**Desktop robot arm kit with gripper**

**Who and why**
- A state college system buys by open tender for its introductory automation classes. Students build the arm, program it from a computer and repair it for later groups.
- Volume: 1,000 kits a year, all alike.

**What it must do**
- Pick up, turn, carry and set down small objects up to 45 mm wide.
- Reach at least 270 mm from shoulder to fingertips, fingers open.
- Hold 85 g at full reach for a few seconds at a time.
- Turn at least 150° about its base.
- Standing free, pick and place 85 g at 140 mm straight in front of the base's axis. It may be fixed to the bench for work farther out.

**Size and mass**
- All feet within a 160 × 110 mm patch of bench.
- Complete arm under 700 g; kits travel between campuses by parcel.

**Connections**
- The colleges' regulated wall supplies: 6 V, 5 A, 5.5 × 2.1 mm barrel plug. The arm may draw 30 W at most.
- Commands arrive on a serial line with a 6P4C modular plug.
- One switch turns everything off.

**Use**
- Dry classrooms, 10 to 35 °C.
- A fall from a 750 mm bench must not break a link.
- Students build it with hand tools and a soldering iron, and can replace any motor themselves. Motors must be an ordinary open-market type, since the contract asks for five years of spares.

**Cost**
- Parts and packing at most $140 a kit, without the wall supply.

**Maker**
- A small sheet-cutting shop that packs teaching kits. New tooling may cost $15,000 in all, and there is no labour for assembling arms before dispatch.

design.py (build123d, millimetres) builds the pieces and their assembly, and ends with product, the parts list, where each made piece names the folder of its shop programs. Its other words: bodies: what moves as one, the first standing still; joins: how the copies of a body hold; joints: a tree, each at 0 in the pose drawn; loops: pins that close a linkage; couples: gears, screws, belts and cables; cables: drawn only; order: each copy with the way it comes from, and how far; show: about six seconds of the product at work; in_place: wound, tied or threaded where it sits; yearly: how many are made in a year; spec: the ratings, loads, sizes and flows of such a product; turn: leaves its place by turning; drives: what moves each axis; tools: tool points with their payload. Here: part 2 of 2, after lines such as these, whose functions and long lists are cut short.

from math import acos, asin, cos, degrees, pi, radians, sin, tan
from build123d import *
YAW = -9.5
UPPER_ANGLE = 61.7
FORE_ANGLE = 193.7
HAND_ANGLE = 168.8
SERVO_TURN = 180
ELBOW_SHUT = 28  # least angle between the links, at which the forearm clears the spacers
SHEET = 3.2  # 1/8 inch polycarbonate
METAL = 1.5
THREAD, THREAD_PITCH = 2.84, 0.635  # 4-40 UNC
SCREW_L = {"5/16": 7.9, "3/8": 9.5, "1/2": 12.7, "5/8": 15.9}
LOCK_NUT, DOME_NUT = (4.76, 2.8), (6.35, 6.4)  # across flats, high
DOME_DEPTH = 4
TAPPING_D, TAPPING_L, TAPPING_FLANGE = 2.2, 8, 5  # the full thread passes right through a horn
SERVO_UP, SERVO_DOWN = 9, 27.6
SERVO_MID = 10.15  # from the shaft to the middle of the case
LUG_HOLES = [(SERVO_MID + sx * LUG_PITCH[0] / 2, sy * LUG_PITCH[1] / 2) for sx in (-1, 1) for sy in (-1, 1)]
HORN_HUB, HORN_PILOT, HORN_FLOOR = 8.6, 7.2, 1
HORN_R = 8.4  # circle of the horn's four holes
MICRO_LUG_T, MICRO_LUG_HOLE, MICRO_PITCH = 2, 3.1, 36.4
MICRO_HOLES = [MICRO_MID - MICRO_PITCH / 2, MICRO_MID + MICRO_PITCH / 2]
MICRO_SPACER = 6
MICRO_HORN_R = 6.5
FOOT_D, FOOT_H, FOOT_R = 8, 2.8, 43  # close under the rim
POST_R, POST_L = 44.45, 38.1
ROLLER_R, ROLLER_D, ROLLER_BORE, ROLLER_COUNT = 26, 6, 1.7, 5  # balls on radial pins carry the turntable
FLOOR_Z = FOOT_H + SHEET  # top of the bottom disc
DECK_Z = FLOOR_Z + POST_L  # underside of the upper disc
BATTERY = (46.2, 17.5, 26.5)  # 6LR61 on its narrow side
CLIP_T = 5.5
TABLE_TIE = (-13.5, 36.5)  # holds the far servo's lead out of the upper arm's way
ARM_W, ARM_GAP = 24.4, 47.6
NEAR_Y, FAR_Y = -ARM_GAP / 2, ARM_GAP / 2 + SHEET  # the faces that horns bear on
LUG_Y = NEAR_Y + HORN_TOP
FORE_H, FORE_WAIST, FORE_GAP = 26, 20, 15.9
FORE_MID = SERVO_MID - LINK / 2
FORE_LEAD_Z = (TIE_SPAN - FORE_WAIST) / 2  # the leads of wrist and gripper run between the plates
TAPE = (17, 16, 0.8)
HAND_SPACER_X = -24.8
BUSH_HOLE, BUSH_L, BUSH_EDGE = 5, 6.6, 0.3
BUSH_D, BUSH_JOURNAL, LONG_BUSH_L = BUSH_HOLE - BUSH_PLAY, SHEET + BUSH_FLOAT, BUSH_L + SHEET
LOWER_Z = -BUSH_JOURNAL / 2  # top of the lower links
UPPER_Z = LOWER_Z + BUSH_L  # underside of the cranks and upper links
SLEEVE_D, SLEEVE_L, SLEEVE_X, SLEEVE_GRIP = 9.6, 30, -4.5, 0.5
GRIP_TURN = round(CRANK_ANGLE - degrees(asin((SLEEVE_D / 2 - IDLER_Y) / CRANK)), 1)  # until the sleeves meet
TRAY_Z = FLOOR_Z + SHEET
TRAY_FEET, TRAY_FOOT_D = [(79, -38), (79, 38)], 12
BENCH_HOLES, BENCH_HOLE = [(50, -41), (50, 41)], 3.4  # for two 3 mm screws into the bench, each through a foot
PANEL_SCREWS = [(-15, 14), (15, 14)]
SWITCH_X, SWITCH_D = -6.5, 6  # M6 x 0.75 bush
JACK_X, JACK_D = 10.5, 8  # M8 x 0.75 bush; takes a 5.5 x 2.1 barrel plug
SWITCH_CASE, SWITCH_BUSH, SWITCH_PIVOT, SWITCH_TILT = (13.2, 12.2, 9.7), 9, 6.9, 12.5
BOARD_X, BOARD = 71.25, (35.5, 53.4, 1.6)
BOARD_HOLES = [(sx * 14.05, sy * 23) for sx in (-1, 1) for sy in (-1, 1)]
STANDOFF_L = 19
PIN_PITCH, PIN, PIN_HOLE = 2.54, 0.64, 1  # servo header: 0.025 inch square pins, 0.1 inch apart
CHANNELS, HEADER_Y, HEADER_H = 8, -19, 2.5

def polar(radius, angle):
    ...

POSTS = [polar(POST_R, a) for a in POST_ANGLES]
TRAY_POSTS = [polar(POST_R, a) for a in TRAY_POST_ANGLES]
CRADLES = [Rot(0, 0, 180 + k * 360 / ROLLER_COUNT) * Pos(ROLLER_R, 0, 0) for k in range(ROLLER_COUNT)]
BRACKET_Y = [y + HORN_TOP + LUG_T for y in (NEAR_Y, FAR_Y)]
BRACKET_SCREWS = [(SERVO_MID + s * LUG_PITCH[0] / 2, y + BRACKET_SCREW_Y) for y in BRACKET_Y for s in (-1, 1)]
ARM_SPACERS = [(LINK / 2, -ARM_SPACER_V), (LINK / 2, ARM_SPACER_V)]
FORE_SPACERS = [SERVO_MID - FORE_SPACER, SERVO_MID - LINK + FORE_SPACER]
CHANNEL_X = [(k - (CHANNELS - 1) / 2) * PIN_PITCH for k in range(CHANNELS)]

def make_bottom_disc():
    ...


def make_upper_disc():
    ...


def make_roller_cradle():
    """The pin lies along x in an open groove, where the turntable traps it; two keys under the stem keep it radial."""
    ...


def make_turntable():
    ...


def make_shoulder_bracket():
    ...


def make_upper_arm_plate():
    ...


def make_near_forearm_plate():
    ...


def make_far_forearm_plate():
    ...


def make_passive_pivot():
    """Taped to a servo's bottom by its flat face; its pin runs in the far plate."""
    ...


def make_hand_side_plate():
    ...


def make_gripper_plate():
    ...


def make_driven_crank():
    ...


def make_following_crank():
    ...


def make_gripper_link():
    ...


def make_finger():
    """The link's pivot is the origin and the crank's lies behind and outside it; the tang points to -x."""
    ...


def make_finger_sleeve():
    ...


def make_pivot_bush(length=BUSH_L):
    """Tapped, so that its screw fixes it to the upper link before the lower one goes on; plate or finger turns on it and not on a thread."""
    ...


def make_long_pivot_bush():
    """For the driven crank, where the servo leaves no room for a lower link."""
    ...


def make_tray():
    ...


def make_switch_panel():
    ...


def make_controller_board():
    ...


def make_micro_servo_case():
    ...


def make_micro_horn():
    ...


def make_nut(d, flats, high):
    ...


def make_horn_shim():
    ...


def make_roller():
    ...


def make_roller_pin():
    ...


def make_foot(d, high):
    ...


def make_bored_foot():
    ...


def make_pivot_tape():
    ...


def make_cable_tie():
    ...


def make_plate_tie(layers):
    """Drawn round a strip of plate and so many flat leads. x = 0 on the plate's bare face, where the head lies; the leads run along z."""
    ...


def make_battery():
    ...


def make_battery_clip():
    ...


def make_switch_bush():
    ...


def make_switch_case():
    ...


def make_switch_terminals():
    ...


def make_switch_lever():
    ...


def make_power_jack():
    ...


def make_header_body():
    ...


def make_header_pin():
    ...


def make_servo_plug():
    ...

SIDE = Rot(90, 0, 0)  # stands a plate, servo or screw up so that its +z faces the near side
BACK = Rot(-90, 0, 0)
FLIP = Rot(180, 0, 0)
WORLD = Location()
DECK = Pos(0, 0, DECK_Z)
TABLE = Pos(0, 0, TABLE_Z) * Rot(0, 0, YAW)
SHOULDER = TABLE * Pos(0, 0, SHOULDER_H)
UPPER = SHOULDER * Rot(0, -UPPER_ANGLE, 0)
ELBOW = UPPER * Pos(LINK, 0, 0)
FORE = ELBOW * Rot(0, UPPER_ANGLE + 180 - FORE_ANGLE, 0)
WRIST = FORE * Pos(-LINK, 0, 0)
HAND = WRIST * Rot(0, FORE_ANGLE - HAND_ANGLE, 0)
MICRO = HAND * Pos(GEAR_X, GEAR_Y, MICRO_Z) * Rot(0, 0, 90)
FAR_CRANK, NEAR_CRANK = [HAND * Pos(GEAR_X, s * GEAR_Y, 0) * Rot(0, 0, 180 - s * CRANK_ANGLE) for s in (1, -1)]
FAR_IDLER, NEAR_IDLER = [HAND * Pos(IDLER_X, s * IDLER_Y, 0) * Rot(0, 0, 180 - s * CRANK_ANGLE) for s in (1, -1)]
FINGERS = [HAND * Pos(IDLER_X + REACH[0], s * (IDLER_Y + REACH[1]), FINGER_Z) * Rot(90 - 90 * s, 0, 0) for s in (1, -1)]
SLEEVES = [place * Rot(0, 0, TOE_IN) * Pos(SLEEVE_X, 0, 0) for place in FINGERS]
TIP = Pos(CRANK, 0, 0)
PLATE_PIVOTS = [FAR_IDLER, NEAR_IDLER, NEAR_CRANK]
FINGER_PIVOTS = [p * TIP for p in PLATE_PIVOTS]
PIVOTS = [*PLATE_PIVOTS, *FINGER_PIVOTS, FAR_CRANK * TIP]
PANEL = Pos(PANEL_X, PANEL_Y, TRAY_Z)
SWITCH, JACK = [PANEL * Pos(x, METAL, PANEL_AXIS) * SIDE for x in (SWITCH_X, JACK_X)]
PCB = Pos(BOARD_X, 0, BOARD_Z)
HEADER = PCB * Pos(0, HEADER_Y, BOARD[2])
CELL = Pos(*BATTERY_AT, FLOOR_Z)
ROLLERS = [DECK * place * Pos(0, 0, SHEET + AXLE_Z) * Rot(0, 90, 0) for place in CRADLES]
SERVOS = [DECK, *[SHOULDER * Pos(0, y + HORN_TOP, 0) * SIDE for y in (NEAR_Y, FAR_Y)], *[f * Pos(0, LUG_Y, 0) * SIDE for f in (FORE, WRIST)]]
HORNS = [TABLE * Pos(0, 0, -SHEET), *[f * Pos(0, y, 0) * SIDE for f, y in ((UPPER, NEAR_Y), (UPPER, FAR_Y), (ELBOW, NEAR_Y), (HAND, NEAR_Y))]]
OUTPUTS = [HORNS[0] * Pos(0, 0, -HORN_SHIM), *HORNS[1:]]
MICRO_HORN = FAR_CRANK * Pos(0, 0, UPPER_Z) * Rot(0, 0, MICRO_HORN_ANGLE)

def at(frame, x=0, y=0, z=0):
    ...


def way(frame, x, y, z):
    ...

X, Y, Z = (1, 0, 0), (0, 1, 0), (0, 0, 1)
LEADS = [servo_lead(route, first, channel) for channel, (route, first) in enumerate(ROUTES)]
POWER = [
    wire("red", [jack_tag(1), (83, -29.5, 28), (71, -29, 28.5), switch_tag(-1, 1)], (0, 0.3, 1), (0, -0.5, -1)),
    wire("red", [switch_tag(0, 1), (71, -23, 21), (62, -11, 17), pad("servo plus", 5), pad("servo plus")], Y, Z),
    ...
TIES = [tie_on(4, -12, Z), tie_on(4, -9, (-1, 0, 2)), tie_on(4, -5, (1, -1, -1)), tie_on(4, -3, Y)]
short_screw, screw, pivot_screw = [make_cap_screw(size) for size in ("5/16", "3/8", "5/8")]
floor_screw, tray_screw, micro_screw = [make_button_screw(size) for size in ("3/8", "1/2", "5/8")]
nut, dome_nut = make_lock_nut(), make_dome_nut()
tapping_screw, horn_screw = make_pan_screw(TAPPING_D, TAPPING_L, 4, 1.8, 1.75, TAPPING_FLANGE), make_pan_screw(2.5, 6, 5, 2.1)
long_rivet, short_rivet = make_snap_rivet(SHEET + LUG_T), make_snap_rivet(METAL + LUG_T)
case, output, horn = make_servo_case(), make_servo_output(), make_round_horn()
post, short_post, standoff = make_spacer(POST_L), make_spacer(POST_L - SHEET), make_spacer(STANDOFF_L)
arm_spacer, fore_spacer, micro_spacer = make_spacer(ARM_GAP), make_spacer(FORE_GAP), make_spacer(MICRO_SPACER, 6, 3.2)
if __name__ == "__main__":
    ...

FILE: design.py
    foot, tray_foot, bored_foot = make_foot(FOOT_D, FOOT_H), make_foot(TRAY_FOOT_D, FLOOR_Z), make_bored_foot()
    cradle, roller, roller_pin, bracket = make_roller_cradle(), make_roller(), make_roller_pin(), make_shoulder_bracket()
    arm_plate, hand_plate, pivot, tape = make_upper_arm_plate(), make_hand_side_plate(), make_passive_pivot(), make_pivot_tape()
    link, finger, sleeve, bush = make_gripper_link(), make_finger(), make_finger_sleeve(), make_pivot_bush()
    header_pin, plug, tie = make_header_pin(), make_servo_plug(), make_cable_tie()
    arm_ties = [UPPER * Pos(u, 0, v) for u, v in ARM_SPACERS] + [HAND * Pos(HAND_SPACER_X, 0, 0)]
    assembly = Compound(children=[
        Pos(0, 0, FOOT_H) * make_bottom_disc(),  # Bottom disc-1
        *[Pos(*polar(FOOT_R, a), FOOT_H) * foot for a in range(0, 360, 60)],  # Disc foot
        *[Pos(*p, FLOOR_Z) * post for p in POSTS],  # Post
        *[Pos(*p, TRAY_Z) * short_post for p in TRAY_POSTS],  # Short post
        *[Pos(*p, FOOT_H) * FLIP * floor_screw for p in POSTS],  # Floor screw
        *[Pos(*p, DECK_Z + SHEET) * screw for p in POSTS + TRAY_POSTS],  # Post screw
        *[Pos(*p, FOOT_H) * FLIP * tray_screw for p in TRAY_POSTS],  # Tray screw
        DECK * make_upper_disc(),  # Upper disc-1
        *[DECK * place * Pos(0, 0, SHEET) * cradle for place in CRADLES],  # Roller cradle
        *[DECK * place * FLIP * tapping_screw for place in CRADLES],  # Cradle screw
        *[place * roller_pin for place in ROLLERS],  # Roller pin
        *[place * roller for place in ROLLERS],  # Roller
        CELL * make_battery(),  # Battery-1
        CELL * make_battery_clip(),  # Battery clip-1

        Pos(0, 0, FLOOR_Z) * make_tray(),  # Tray-1
        *[Pos(*p, FLOOR_Z) * tray_foot for p in TRAY_FEET],  # Tray foot
        *[Pos(*p, FLOOR_Z) * bored_foot for p in BENCH_HOLES],  # Bored foot
        PANEL * make_switch_panel(),  # Switch panel-1
        *[PANEL * Pos(*p, METAL) * short_screw for p in PANEL_SCREWS],  # Panel screw
        *[PANEL * Pos(*p, -SHEET) * FLIP * nut for p in PANEL_SCREWS],  # Panel nut
        SWITCH * make_switch_bush(),  # Switch bush-1
        SWITCH * make_switch_case(),  # Switch case-1
        SWITCH * make_switch_terminals(),  # Switch terminals-1
        SWITCH * Pos(0, 0, SWITCH_PIVOT) * Rot(0, -SWITCH_TILT, 0) * make_switch_lever(),  # Switch lever-1
        SWITCH * Pos(0, 0, METAL) * make_nut(SWITCH_D, 8, 2),  # Switch nut-1
        JACK * make_power_jack(),  # Power jack-1
        JACK * Pos(0, 0, METAL) * make_nut(JACK_D, 10, 2),  # Jack nut-1
        *[PCB * Pos(*p, -STANDOFF_L) * standoff for p in BOARD_HOLES],  # Board standoff
        *[PCB * Pos(*p, -STANDOFF_L - SHEET) * FLIP * screw for p in BOARD_HOLES],  # Standoff screw
        PCB * make_controller_board(),  # Controller board-1
        *[PCB * Pos(*p, BOARD[2]) * short_screw for p in BOARD_HOLES],  # Board screw
        HEADER * make_header_body(),  # Servo header-1
        *[HEADER * Pos(x, row * PIN_PITCH, 0) * header_pin for x in CHANNEL_X for row in (-1, 0, 1)],  # Header pin
        *[HEADER * Pos(x, 0, HEADER_H) * plug for x in CHANNEL_X[:len(LEADS)]],  # Servo plug
        *[place * tie for place in TIES],  # Cable tie

        *[place * case for place in SERVOS],  # Servo case
        *[place * output for place in OUTPUTS],  # Servo output
        HORNS[0] * make_horn_shim(),  # Horn shim-1
        *[place * horn for place in HORNS],  # Servo horn
        *[place * Pos(0, 0, HORN_FLOOR) * horn_screw for place in HORNS + [MICRO_HORN]],  # Horn screw
        *[place * Pos(0, y, SHEET) * tapping_screw for place in HORNS for y in (-HORN_R, HORN_R)],  # Link screw
        *[MICRO_HORN * Pos(x, 0, SHEET) * tapping_screw for x in (-MICRO_HORN_R, MICRO_HORN_R)],  # Link screw
        *[SERVOS[k] * Pos(*p, SHEET) * long_rivet for k in (0, 3, 4) for p in LUG_HOLES],  # Long rivet
        *[SERVOS[k] * Pos(*p, 0) * short_rivet for k in (1, 2) for p in LUG_HOLES],  # Short rivet

        TABLE * Pos(0, 0, -SHEET) * make_turntable(),  # Turntable-1
        *[TABLE * Pos(SERVO_MID, y, 0) * bracket for y in BRACKET_Y],  # Shoulder bracket
        *[TABLE * Pos(*p, -SHEET) * FLIP * floor_screw for p in BRACKET_SCREWS],  # Bracket screw
        *[TABLE * Pos(*p, METAL) * nut for p in BRACKET_SCREWS],  # Bracket nut
        TABLE * Pos(*TABLE_TIE, -SHEET) * Rot(0, 90, 0) * make_plate_tie(1),  # Turntable tie-1

        *[UPPER * Pos(0, y, 0) * SIDE * arm_plate for y in (NEAR_Y, FAR_Y)],  # Upper arm plate
        *[place * Pos(0, ARM_GAP / 2, 0) * SIDE * arm_spacer for place in arm_ties],  # Arm spacer
        *[place * Pos(0, -FAR_Y, 0) * SIDE * screw for place in arm_ties],  # Arm screw
        *[place * Pos(0, FAR_Y, 0) * BACK * screw for place in arm_ties],  # Arm screw

        FORE * Pos(0, LUG_Y, 0) * SIDE * make_near_forearm_plate(),  # Near forearm plate-1
        FORE * Pos(0, LUG_Y + FORE_GAP + SHEET, 0) * SIDE * make_far_forearm_plate(),  # Far forearm plate-1
        *[FORE * Pos(x, LUG_Y, 0) * BACK * fore_spacer for x in FORE_SPACERS],  # Forearm spacer
        *[FORE * Pos(x, LUG_Y - SHEET, 0) * SIDE * screw for x in FORE_SPACERS],  # Forearm screw
        *[FORE * Pos(x, LUG_Y + FORE_GAP + SHEET, 0) * BACK * screw for x in FORE_SPACERS],  # Forearm screw
        FORE * Pos(FORE_MID, LUG_Y + FORE_GAP + SHEET, FORE_LEAD_Z) * Rot(0, 90, 90) * make_plate_tie(2),  # Forearm tie-1
        *[place * Pos(0, 0, -SERVO_DOWN) * FLIP * tape for place in SERVOS[3:]],  # Pivot tape
        *[place * Pos(0, 0, -SERVO_DOWN - TAPE[2]) * FLIP * pivot for place in SERVOS[3:]],  # Passive pivot

        *[HAND * Pos(0, y, 0) * SIDE * hand_plate for y in (NEAR_Y, FAR_Y)],  # Hand side plate
        HAND * Pos(0, 0, -SHEET / 2) * make_gripper_plate(),  # Gripper plate-1
        MICRO * make_micro_servo_case(),  # Micro servo case-1
        MICRO_HORN * output,  # Micro servo output-1
        MICRO_HORN * make_micro_horn(),  # Micro servo horn-1
        *[MICRO * Pos(x, 0, 0) * micro_spacer for x in MICRO_HOLES],  # Servo spacer
        *[MICRO * Pos(x, 0, MICRO_SPACER + SHEET) * micro_screw for x in MICRO_HOLES],  # Micro servo screw
        *[MICRO * Pos(x, 0, -MICRO_LUG_T) * Rot(180, 0, 90) * nut for x in MICRO_HOLES],  # Micro servo nut
        FAR_CRANK * Pos(0, 0, UPPER_Z) * make_driven_crank(),  # Driven crank-1
        NEAR_CRANK * Pos(0, 0, UPPER_Z) * make_following_crank(),  # Following crank-1
        *[place * Pos(0, 0, LOWER_Z - SHEET) * link for place in PLATE_PIVOTS],  # Gripper link
        *[place * Pos(0, 0, UPPER_Z) * link for place in (FAR_IDLER, NEAR_IDLER)],  # Gripper link
        *[place * Pos(0, 0, LOWER_Z) * bush for place in PLATE_PIVOTS],  # Pivot bush
        *[place * Pos(0, 0, UPPER_Z) * FLIP * bush for place in FINGER_PIVOTS],  # Pivot bush
        FAR_CRANK * TIP * Pos(0, 0, UPPER_Z) * FLIP * make_long_pivot_bush(),  # Long pivot bush-1
        *[place * Pos(0, 0, UPPER_Z + SHEET) * pivot_screw for place in PIVOTS],  # Pivot screw
        *[place * Pos(0, 0, LOWER_Z - SHEET) * FLIP * dome_nut for place in PIVOTS],  # Dome nut
        *[place * finger for place in FINGERS],  # Finger
        *[place * Rot(0, -90, 0) * sleeve for place in SLEEVES],  # Finger sleeve
    ])


# ======== The product
def n(name, *numbers):
    return [f"{name}-{k}" for k in numbers]


def made(folder, material, finish, **more):
    return {"folder": folder, "material": material, "finish": finish, **more}


def bought(name, material, finish, grams, **more):
    return {"bought": name, "material": material, "finish": finish, "grams": grams, **more}


def steel(name):
    return {"bought": name, "finish": BLACK_OXIDE}


def thread(d, pitch, start, end, male=False):
    return [{"male": male, "d": d, "pitch": pitch, "from": [0, 0, start], "to": [0, 0, end]}]


def screw_of(head, size, grams, extra=""):
    return bought(f"{head} screw 4-40 x {size} inch, ASME B18.3{extra}", "steel", BLACK_OXIDE, grams, threads=thread(THREAD, THREAD_PITCH, 0, -SCREW_L[size], True))


def standoff_of(length, inches):
    return bought(f"round nylon standoff 4-40, 1/4 x {inches} inch, threaded", "PA6", BLACK, round(0.03 * length, 2), threads=thread(THREAD, THREAD_PITCH, 0, length))


def put(copies, frame=WORLD, side=Z, travel=30):
    return {"put": copies, "from": way(frame, *side), "travel": travel}


def hinge(name, on, moves, frame, axis, span=None, **more):
    return {"name": name, "type": "hinge", "on": on, "moves": moves, "at": at(frame), "axis": way(frame, *axis), **({"range": [round(v, 1) for v in span]} if span else {}), **more}


YELLOW, BLACK, ANODISED, BLACK_OXIDE = "#f7dc14 plastic", "black plastic", "black anodised", "blackened steel"
NEAR, BELOW = (0, -1, 0), (0, 0, -1)
SERVO = "hobby servo standard 45 g, nylon gears, potentiometer, 180 deg, 6 V 0.8 A, 0.4 N m"
MICRO_SERVO = "hobby servo micro 17 g, nylon gears, potentiometer, 180 deg, 6 V 0.6 A, 0.29 N m"
TOGGLE = "miniature toggle switch, two poles, M6 bush, 5 A 28 V DC"
BLOCK = "alkaline block battery 6LR61 with snap clip, 9 V 0.55 Ah"
PINS = "pin header 3x8, 2.54 mm pitch, straight, 3 A"
STALL, MICRO_STALL = 0.4, 0.29  # N m at 6 V; a third of it lasts, so the payload at full reach is for seconds only
FOLD = UPPER_ANGLE + 180 - FORE_ANGLE - ELBOW_SHUT
TILT = FORE_ANGLE - HAND_ANGLE
EACH_ROLLER = range(1, ROLLER_COUNT + 1)
HEADER_PINS = n("Header pin", *range(1, 3 * CHANNELS + 1))
RIVETED = {  # each servo's rivets, and the piece behind which their legs spring open
    "Servo case-1": n("Long rivet", 1, 2, 3, 4),
    "Shoulder bracket-1": n("Short rivet", 1, 2, 3, 4),
    "Shoulder bracket-2": n("Short rivet", 5, 6, 7, 8),
    "Servo case-4": n("Long rivet", 5, 6, 7, 8),
    "Servo case-5": n("Long rivet", 9, 10, 11, 12),
}


def servo_drive(joint, number, count=1):
    return {"joint": joint, "by": [f"Servo case-{number}", f"Servo output-{number}"], "rated": round(count * STALL / 3, 2), "peak": count * STALL, "speed": 375}


def servo_in(number, frame, side):
    return put([f"Servo case-{number}", f"Servo output-{number}"], frame, side, 50)


def horn_on(number, frame, side):
    return [put([f"Servo horn-{number}"], frame, side, 8), put([f"Horn screw-{number}"], frame, side, 10)]


def pivot_on(number, bush, link=None):
    """One pivot of a jaw, closed by its screw before the next is begun."""
    return [put([bush], HAND, BELOW), *([put([link], HAND)] if link else []), put([f"Pivot screw-{number}"], HAND)]


def lower_link_on(number):
    return [put([f"Gripper link-{number}"], HAND, BELOW), put(n("Dome nut", number, number + len(PLATE_PIVOTS)), HAND, BELOW)]


product = {
    "name": "Desktop servo robot arm kit with gripper",
    "yearly": 1000,
    "pieces": {
        "Bottom disc": made("bottom_disc", "PC", YELLOW),
        "Upper disc": made("upper_disc", "PC", YELLOW),
        "Turntable": made("turntable", "PC", YELLOW),
        "Upper arm plate": made("upper_arm_plate", "PC", YELLOW),
        "Near forearm plate": made("near_forearm_plate", "PC", YELLOW),
        "Far forearm plate": made("far_forearm_plate", "PC", YELLOW),
        "Hand side plate": made("hand_side_plate", "PC", YELLOW),
        "Gripper plate": made("gripper_plate", "PC", YELLOW),
        "Driven crank": made("driven_crank", "PC", BLACK),
        "Following crank": made("following_crank", "PC", BLACK),
        "Gripper link": made("gripper_link", "PC", BLACK),
        "Finger": made("finger", "PC", BLACK),
        "Tray": made("tray", "PC", BLACK),
        "Shoulder bracket": made("shoulder_bracket", "aluminium 5052-H32", ANODISED),
        "Switch panel": made("switch_panel", "aluminium 5052-H32", ANODISED),
        "Roller cradle": made("roller_cradle", "PA6", BLACK),
        "Pivot bush": made("pivot_bush", "aluminium 6061-T6", ANODISED, threads=thread(THREAD, THREAD_PITCH, 0, BUSH_L)),
        "Long pivot bush": made("long_pivot_bush", "aluminium 6061-T6", ANODISED, threads=thread(THREAD, THREAD_PITCH, 0, LONG_BUSH_L)),
        "Passive pivot": made("passive_pivot", "PA6", BLACK),
        "Finger sleeve": made("finger_sleeve", "rubber EPDM", "black rubber"),
        "Controller board": made("controller_board", "FR4", "green plastic"),

        "Servo case": bought(SERVO, "PA6-GF30", BLACK, 43),
        "Servo output": bought(SERVO, "PA6", "white plastic", 1, threads=thread(2.5, 0.45, 0, -7)),  # the servos' own horn screws cut their thread
        "Servo horn": bought("servo horn, round 24 mm, 24 teeth", "PA6", "white plastic", 1.3),
        "Micro servo case": bought(MICRO_SERVO, "PA6-GF30", BLACK, 16),
        "Micro servo output": bought(MICRO_SERVO, "PA6", "white plastic", 0.6, threads=thread(2.5, 0.45, 0, -7)),
        "Micro servo horn": bought("servo horn, two arms 18 mm, 24 teeth", "PA6", BLACK, 0.4),
        "Battery": bought(BLOCK, "steel case with cells", "black paint", 46),
        "Battery clip": bought(BLOCK, "PVC", BLACK, 2.4),
        "Switch bush": bought(TOGGLE, "brass", "nickel", 1.8, threads=thread(SWITCH_D, 0.75, 0.5, SWITCH_BUSH, True)),
        "Switch case": bought(TOGGLE, "thermoset plastic", BLACK, 1.9),
        "Switch terminals": bought(TOGGLE, "brass", "tinned", 0.4),
        "Switch lever": bought(TOGGLE, "brass", "chrome", 0.9),
        "Switch nut": bought("thin panel nut M6x0.75, hexagon 8, 2 thick, brass", "brass", "nickel", 0.45, threads=thread(SWITCH_D, 0.75, 0, 2)),
        "Power jack": bought("DC barrel socket, panel 5.5 x 2.1, M8, 12 V 5 A", "brass", "nickel", 4, threads=thread(JACK_D, 0.75, 0.5, 4.5, True)),  # its pin is insulated
        "Jack nut": bought("thin panel nut M8x0.75, hexagon 10, 2 thick, brass", "brass", "nickel", 0.6, threads=thread(JACK_D, 0.75, 0, 2)),
        "Servo header": bought(PINS, "PBT-GF30", BLACK, 0.5),
        "Header pin": bought(PINS, "brass", "tinned", 0.04),
        "Servo plug": bought("servo plug, 3 poles, 2.54 mm, 3 A", "PA6", BLACK, 0.5),
        **{name: bought("cable tie 2.5 x 100, nylon, 80 N", "PA6", BLACK, 0.2, flexible=True) for name in ("Cable tie", "Turntable tie", "Forearm tie")},
        "Roller": bought("acetal ball 6 mm, bored 1.7", "acetal (POM)", BLACK, 0.14),
        "Roller pin": bought("dowel pin 1/16 x 3/8 inch, stainless", "stainless steel 303", "stainless steel", 0.15),
        "Horn shim": bought("shim washer M2.5, 2.7 x 5 x 0.3, stainless", "stainless steel 304", "stainless steel", 0.03),
        "Post": standoff_of(POST_L, "1-1/2"),
        "Short post": standoff_of(POST_L - SHEET, "1-3/8"),
        "Board standoff": standoff_of(STANDOFF_L, "3/4"),
        "Arm spacer": standoff_of(ARM_GAP, "1-7/8"),
        "Forearm spacer": standoff_of(FORE_GAP, "5/8"),
        "Servo spacer": bought("round spacer 6 long, bore 3.2, outside 6, nylon", "PA6", BLACK, 0.14),
        # A rivet is a split sleeve and a pin that spreads it; only the sleeve's legs are flexible
        "Long rivet": bought("nylon snap rivet 4 mm, grip 5.5 to 6.5", "PA6", BLACK, 0.17, flexible=True),
        "Short rivet": bought("nylon snap rivet 4 mm, grip 3.5 to 4.5", "PA6", BLACK, 0.15, flexible=True),
        "Pivot tape": bought("double-sided foam tape pad 17 x 16 x 0.8", "foam", "black foam", 0.1),
        "Disc foot": bought("self-adhesive rubber foot 8 x 2.8", "rubber", "black rubber", 0.15),
        "Tray foot": bought("self-adhesive rubber foot 12 x 6, 2 kg", "rubber", "black rubber", 0.7),
        "Bored foot": bought("rubber foot 12 x 6, screw hole M3, 3 kg", "rubber", "black rubber", 0.7),
        **{name: screw_of("socket cap", "5/16", 0.6) for name in ("Panel screw", "Board screw")},
        **{name: screw_of("socket cap", "3/8", 0.65) for name in ("Post screw", "Standoff screw", "Arm screw", "Forearm screw")},
        "Pivot screw": screw_of("socket cap", "5/8", 0.9, ", with nylon locking patch"),  # liquid thread lock would crack the polycarbonate
        **{name: screw_of("button head socket", "3/8", 0.5) for name in ("Floor screw", "Bracket screw")},
        "Tray screw": screw_of("button head socket", "1/2", 0.6),
        "Micro servo screw": screw_of("button head socket", "5/8", 0.75),
        **{name: bought("nylon-insert lock nut 4-40, small pattern, 3/16 inch across flats", "steel", BLACK_OXIDE, 0.25, threads=thread(THREAD, THREAD_PITCH, 0, LOCK_NUT[1]))
           for name in ("Panel nut", "Bracket nut", "Micro servo nut")},
        "Dome nut": bought("low-crown dome nut 4-40, 1/4 inch across flats", "steel", BLACK_OXIDE, 1.1, threads=thread(THREAD, THREAD_PITCH, 0, DOME_DEPTH)),
        "Horn screw": steel("ISO7045 M2.5x6"),
        **{name: bought("thread-forming screw for plastics 2.2 x 8, pan head with 5 mm flange", "steel", BLACK_OXIDE, 0.3, threads=thread(TAPPING_D, -1, 0, -TAPPING_L, True))
           for name in ("Link screw", "Cradle screw")},
    },
    "bodies": {
        "base": ["Bottom disc-1"],
        "turntable": ["Turntable-1", "Servo output-1", "Horn shim-1", "Servo horn-1", "Horn screw-1", *n("Link screw", 1, 2), *n("Shoulder bracket", 1, 2), *n("Bracket screw", 1, 2, 3, 4),
                      *n("Bracket nut", 1, 2, 3, 4), *n("Servo case", 2, 3), *n("Short rivet", *range(1, 9)), "Turntable tie-1"],
        **{f"roller {k}": [f"Roller-{k}"] for k in EACH_ROLLER},
        "upper arm": [*n("Upper arm plate", 1, 2), *n("Arm spacer", 1, 2), *n("Arm screw", 1, 2, 4, 5), *n("Servo output", 2, 3, 4), *n("Servo horn", 2, 3, 4),
                      *n("Horn screw", 2, 3, 4), *n("Link screw", *range(3, 9)), "Cable tie-1"],
        "forearm": ["Near forearm plate-1", "Far forearm plate-1", *n("Forearm spacer", 1, 2), *n("Forearm screw", 1, 2, 3, 4), *n("Servo case", 4, 5),
                    *n("Long rivet", *range(5, 13)), *n("Pivot tape", 1, 2), *n("Passive pivot", 1, 2), "Forearm tie-1"],
        "hand": ["Gripper plate-1", *n("Hand side plate", 1, 2), "Arm spacer-3", *n("Arm screw", 3, 6), "Servo output-5", "Servo horn-5", "Horn screw-5", *n("Link screw", 9, 10),
                 "Micro servo case-1", *n("Servo spacer", 1, 2), *n("Micro servo screw", 1, 2), *n("Micro servo nut", 1, 2)],
        "driven crank": ["Driven crank-1", "Micro servo output-1", "Micro servo horn-1", "Horn screw-6", *n("Link screw", 11, 12), "Long pivot bush-1", "Pivot screw-7", "Dome nut-7"],
        "following crank": ["Following crank-1", "Gripper link-3", *n("Pivot bush", 3, 6), *n("Pivot screw", 3, 6), *n("Dome nut", 3, 6)],
        "far links": [*n("Gripper link", 1, 4), *n("Pivot bush", 1, 4), *n("Pivot screw", 1, 4), *n("Dome nut", 1, 4)],
        "near links": [*n("Gripper link", 2, 5), *n("Pivot bush", 2, 5), *n("Pivot screw", 2, 5), *n("Dome nut", 2, 5)],
        "far finger": ["Finger-1", "Finger sleeve-1"],
        "near finger": ["Finger-2", "Finger sleeve-2"],
        "switch lever": ["Switch lever-1"],
    },
    "joins": [
        *[[foot, "Bottom disc-1", "glue"] for foot in n("Disc foot", *range(1, 7))],
        *[[foot, "Tray-1", "glue"] for foot in n("Tray foot", 1, 2) + n("Bored foot", 1, 2)],  # the bored ones by a ring of tape
        ["Battery-1", "Bottom disc-1", "rests"],  # the posts cage it
        *[[pin, "Controller board-1", "solder"] for pin in HEADER_PINS],
        *[[f"Servo plug-{k // 3 + 1}", pin, "press"] for k, pin in enumerate(HEADER_PINS[:3 * len(LEADS)])],  # sprung contacts grip the pins
        *[[rivet, behind, "snap"] for behind, rivets in RIVETED.items() for rivet in rivets],
        *[[f"Pivot tape-{k}", other, "glue"] for k in (1, 2) for other in (f"Servo case-{k + 3}", f"Passive pivot-{k}")],
        *[[f"Finger sleeve-{k}", f"Finger-{k}", "press"] for k in (1, 2)],
        *[["Gripper plate-1", plate, "press"] for plate in n("Hand side plate", 1, 2)],
        ["Turntable tie-1", "Turntable-1", "tie"],
        ["Forearm tie-1", "Far forearm plate-1", "tie"],
    ],
    "joints": [  # each servo's whole travel; only the host program's limits keep the arm off base, controller and bench
        hinge("base", "base", "turntable", HORNS[0], Z, (-SERVO_TURN / 2 - YAW, SERVO_TURN / 2 - YAW)),
        hinge("shoulder", "turntable", "upper arm", SHOULDER, NEAR, (-UPPER_ANGLE, SERVO_TURN - UPPER_ANGLE)),
        hinge("elbow", "upper arm", "forearm", ELBOW, NEAR, (FOLD - SERVO_TURN, FOLD)),
        hinge("wrist", "forearm", "hand", WRIST, NEAR, (TILT - SERVO_TURN / 2, TILT + SERVO_TURN / 2)),
        hinge("grip", "hand", "driven crank", FAR_CRANK, Z, (0, GRIP_TURN)),
        hinge("following crank", "hand", "following crank", NEAR_CRANK, Z),
        hinge("far links", "hand", "far links", FAR_IDLER, Z),
        hinge("near links", "hand", "near links", NEAR_IDLER, Z),
        hinge("far finger", "driven crank", "far finger", FAR_CRANK * TIP, Z),
        hinge("near finger", "following crank", "near finger", NEAR_CRANK * TIP, Z),
        *[hinge(f"roller {k}", "base", f"roller {k}", place, Z) for k, place in zip(EACH_ROLLER, ROLLERS)],
        hinge("power", "base", "switch lever", SWITCH * Pos(0, 0, SWITCH_PIVOT), Y, (0, 2 * SWITCH_TILT), holds_by=["Switch lever-1", "Switch bush-1"]),
    ],
    "loops": [{"between": [f"{side} finger", f"{side} links"], "at": at(idler * TIP), "axis": way(HAND, *Z)} for side, idler in (("far", FAR_IDLER), ("near", NEAR_IDLER))],
    "couples": [{"follows": "following crank", "drive": "grip", "ratio": -1, "between": ["Following crank-1", "Driven crank-1"]}],
    "drives": [
        servo_drive("base", 1),
        servo_drive("shoulder", 2, count=2),  # the torque is that of two servos: Servo case-3 turns the far plate the same way
        servo_drive("elbow", 4),
        servo_drive("wrist", 5),
        {"joint": "grip", "by": ["Micro servo case-1", "Micro servo output-1"], "rated": round(MICRO_STALL / 3, 2), "peak": MICRO_STALL, "speed": 660},
    ],
    # Standing free, it picks and places the payload about 160 mm in front of the base's axis. At full stretch, or leaning far back or aside,
    # it tips: for that work the user screws it to the bench through the tray, and each of the two screws takes 5 N at most.
    "tools": [{"on": "Finger sleeve-1", "at": at(SLEEVES[0], -SLEEVE_L / 2, -SLEEVE_D / 2), "payload_kg": 0.085}],
    # Servo rail: 6 V from a regulated wall supply of 5 A, by the jack, the toggle's upper pole and a MOSFET that blocks a reversed plug, to the
    # board's middle row of pins. Holding the payload at full reach takes 2.7 A, and all servos stalled 4.6 A. Two 2.5 A fuses keep the
    # plugs' 3 A contacts safe: one feeds channels 0 to 2 (2.4 A stalled), the other 3 to 7 (2.2 A).
    # Logic rail: 9 V, about 10 mA from the battery, by the toggle's lower pole, a resettable fuse and a diode to the board's 5 V regulator.
    # The toggle is the only stop, and without power the arm sinks. Each servo holds its own driver and potentiometer and takes one
    # three-wire lead: channel 0 base, 1 and 2 shoulder, 3 elbow, 4 wrist (0.8 A each at stall), 5 gripper (0.6 A).
    # Commands come in at the board's modular socket; the microcontroller's program is not part of this design.
    # The six power wires are soldered on before the controller is screwed down.
    "cables": [*[cable for lead in LEADS for cable in lead], *POWER],
    "order": [
        put(["Bottom disc-1"]),
        put(["Tray-1"]),
        put([*n("Post", 1, 2, 3, 4), *n("Short post", 1, 2), *n("Board standoff", 1, 2, 3, 4)]),
        put([*n("Floor screw", 1, 2, 3, 4), *n("Tray screw", 1, 2), *n("Standoff screw", 1, 2, 3, 4)], side=BELOW),
        put(["Switch panel-1"]),
        put(n("Panel screw", 1, 2)),
        put(n("Panel nut", 1, 2), side=BELOW),
        put([*n("Disc foot", *range(1, 7)), *n("Tray foot", 1, 2), *n("Bored foot", 1, 2)], side=BELOW),
        {"put": ["Switch bush-1", "Switch case-1", "Switch terminals-1", "Switch lever-1"], "path": [[0, 9.2, 0], [2.4, 11, 0], [0, 0, 40]]},
        {"put": ["Power jack-1"], "path": [[0, 4.7, 0], [0, 0, 40]]},
        {"put": ["Switch nut-1"], "path": [[0, -7.7, 0], [-2.8, -12, 0]]},
        put(["Jack nut-1"], side=NEAR),

        {"group": "controller", "steps": [put(["Controller board-1"]), put(["Servo header-1", *HEADER_PINS])]},
        put(["@controller"]),
        put(n("Board screw", 1, 2, 3, 4)),
        {"group": "deck", "steps": [
            put(["Upper disc-1"]), servo_in(1, WORLD, BELOW), put(n("Long rivet", 1, 2, 3, 4)),
            put(n("Roller cradle", *EACH_ROLLER)), put(n("Cradle screw", *EACH_ROLLER), side=BELOW)]},
        put(["@deck"], travel=50),
        put(n("Post screw", *range(1, 7))),
        *[step for k, place in zip(EACH_ROLLER, ROLLERS) for step in (
            {"group": f"roller {k}", "steps": [put([f"Roller pin-{k}"]), put([f"Roller-{k}"], place, travel=10)]}, put([f"@roller {k}"]))],
        put(["Horn shim-1"]),
        {"group": "table", "steps": [
            put(["Turntable-1"]), put(n("Shoulder bracket", 1, 2)), put(n("Bracket screw", 1, 2, 3, 4), side=BELOW), put(n("Bracket nut", 1, 2, 3, 4)),
            put(["Servo horn-1"], side=BELOW), put(n("Link screw", 1, 2)), {"put": ["Turntable tie-1"], "in_place": "tied"}]},  # drawn tight once the lead is in
        put(["@table"]),
        put(["Horn screw-1"]),
        servo_in(3, TABLE, Z),
        put(n("Short rivet", 5, 6, 7, 8), TABLE, NEAR, 12),
        *horn_on(3, TABLE, NEAR),
        put(["Upper arm plate-2"], TABLE, NEAR, 5),
        put(n("Link screw", 5, 6), TABLE, NEAR, 10),
        servo_in(2, TABLE, Z),
        put(n("Short rivet", 1, 2, 3, 4), TABLE, NEAR, 12),
        *horn_on(2, TABLE, NEAR),
        put(n("Arm spacer", 1, 2), TABLE, NEAR),
        put(n("Arm screw", 4, 5), TABLE, Y),
        {"group": "forearm", "steps": [
            put(["Near forearm plate-1"], FORE, NEAR), servo_in(4, FORE, Y), servo_in(5, FORE, Y), put(n("Long rivet", *range(5, 13)), FORE, NEAR),
            put(n("Forearm spacer", 1, 2), FORE, Y), put(n("Forearm screw", 1, 2), FORE, NEAR), put(["Far forearm plate-1"], FORE, Y), put(n("Forearm screw", 3, 4), FORE, Y),
            put(n("Pivot tape", 1, 2), FORE, Y), put(n("Passive pivot", 1, 2), FORE, Y), *horn_on(4, FORE, NEAR), *horn_on(5, FORE, NEAR)]},
        put(["@forearm"], FORE, NEAR, 60),
        put(["Upper arm plate-1"], TABLE, NEAR),
        put([*n("Link screw", 3, 4, 7, 8), *n("Arm screw", 1, 2)], TABLE, NEAR),
        {"group": "far jaw", "steps": [
            put(["Finger-1"], HAND), *pivot_on(4, "Pivot bush-4", "Gripper link-4"), *pivot_on(7, "Long pivot bush-1", "Driven crank-1"), *pivot_on(1, "Pivot bush-1")]},
        {"group": "near jaw", "steps": [
            put(["Finger-2"], HAND), *pivot_on(5, "Pivot bush-5", "Gripper link-5"), *pivot_on(6, "Pivot bush-6", "Following crank-1"),
            *pivot_on(2, "Pivot bush-2"), *pivot_on(3, "Pivot bush-3")]},
        {"group": "gripper", "steps": [
            put(["Gripper plate-1"], HAND), put(n("Micro servo screw", 1, 2), HAND), put(n("Servo spacer", 1, 2), HAND, BELOW),
            put(["Micro servo case-1", "Micro servo output-1"], HAND, BELOW), put(n("Micro servo nut", 1, 2), HAND, BELOW),  # held by their flats; the screws are driven
            put(["Micro servo horn-1"], HAND), put(["Horn screw-6"], HAND),
            put(["@far jaw"], HAND), put(n("Link screw", 11, 12), HAND), put(["Dome nut-7"], HAND, BELOW), *lower_link_on(1),
            put(["@near jaw"], HAND), *lower_link_on(2), *lower_link_on(3),
            *[put([f"Finger sleeve-{k}"], place, (-1, 0, 0), 35) for k, place in enumerate(SLEEVES, 1)],
            put(["Hand side plate-2"], HAND, Y, 5), put(["Arm spacer-3"], HAND), put(["Arm screw-6"], HAND, Y)]},
        put(["@gripper"], HAND, Y, 60),
        put(["Hand side plate-1"], HAND, NEAR),
        put([*n("Link screw", 9, 10), "Arm screw-3"], HAND, NEAR),
        *[put([plug], travel=10) for plug in n("Servo plug", *range(1, 7))],
        {"put": [*n("Cable tie", 1, 2, 3, 4), "Forearm tie-1"], "in_place": "tied"},
        {"put": ["Battery-1", "Battery clip-1"], "turn": {"at": at(CELL, (BATTERY[0] + CLIP_T) / 2), "axis": list(Z), "angle": -25},
         "path": [[0, 0, 3.6], [27, -12.6, 0], [15, -42, 0]]},  # between two posts, without a tool; its clip is snapped on at the opening
    ],
    "show": [
        {"move": {"power": 2 * SWITCH_TILT}, "seconds": 0.3},
        {"move": {"base": -25, "shoulder": 38, "elbow": -23, "wrist": 55}, "seconds": 1.3},
        {"move": {"grip": 55}, "seconds": 0.6},
        {"move": {"shoulder": 10, "elbow": -25, "wrist": 55}, "seconds": 1},
        {"move": {"base": 70}, "seconds": 1.1},
        {"move": {"shoulder": 38, "elbow": -23, "wrist": 55}, "seconds": 0.9},
        {"move": {"grip": 0}, "seconds": 0.5},
        {"move": {"base": 0, "shoulder": 0, "elbow": 0, "wrist": 0}, "seconds": 1.1},
    ],
    "spec": {
        "grams": 600,
        "volts": 6, "watts": 30,
        "work": [{"drive": "grip", "by": "motor", "out": "following crank", "travel": GRIP_TURN, "newtons": 60, "rated": 1000 * MICRO_STALL}],
    },
}
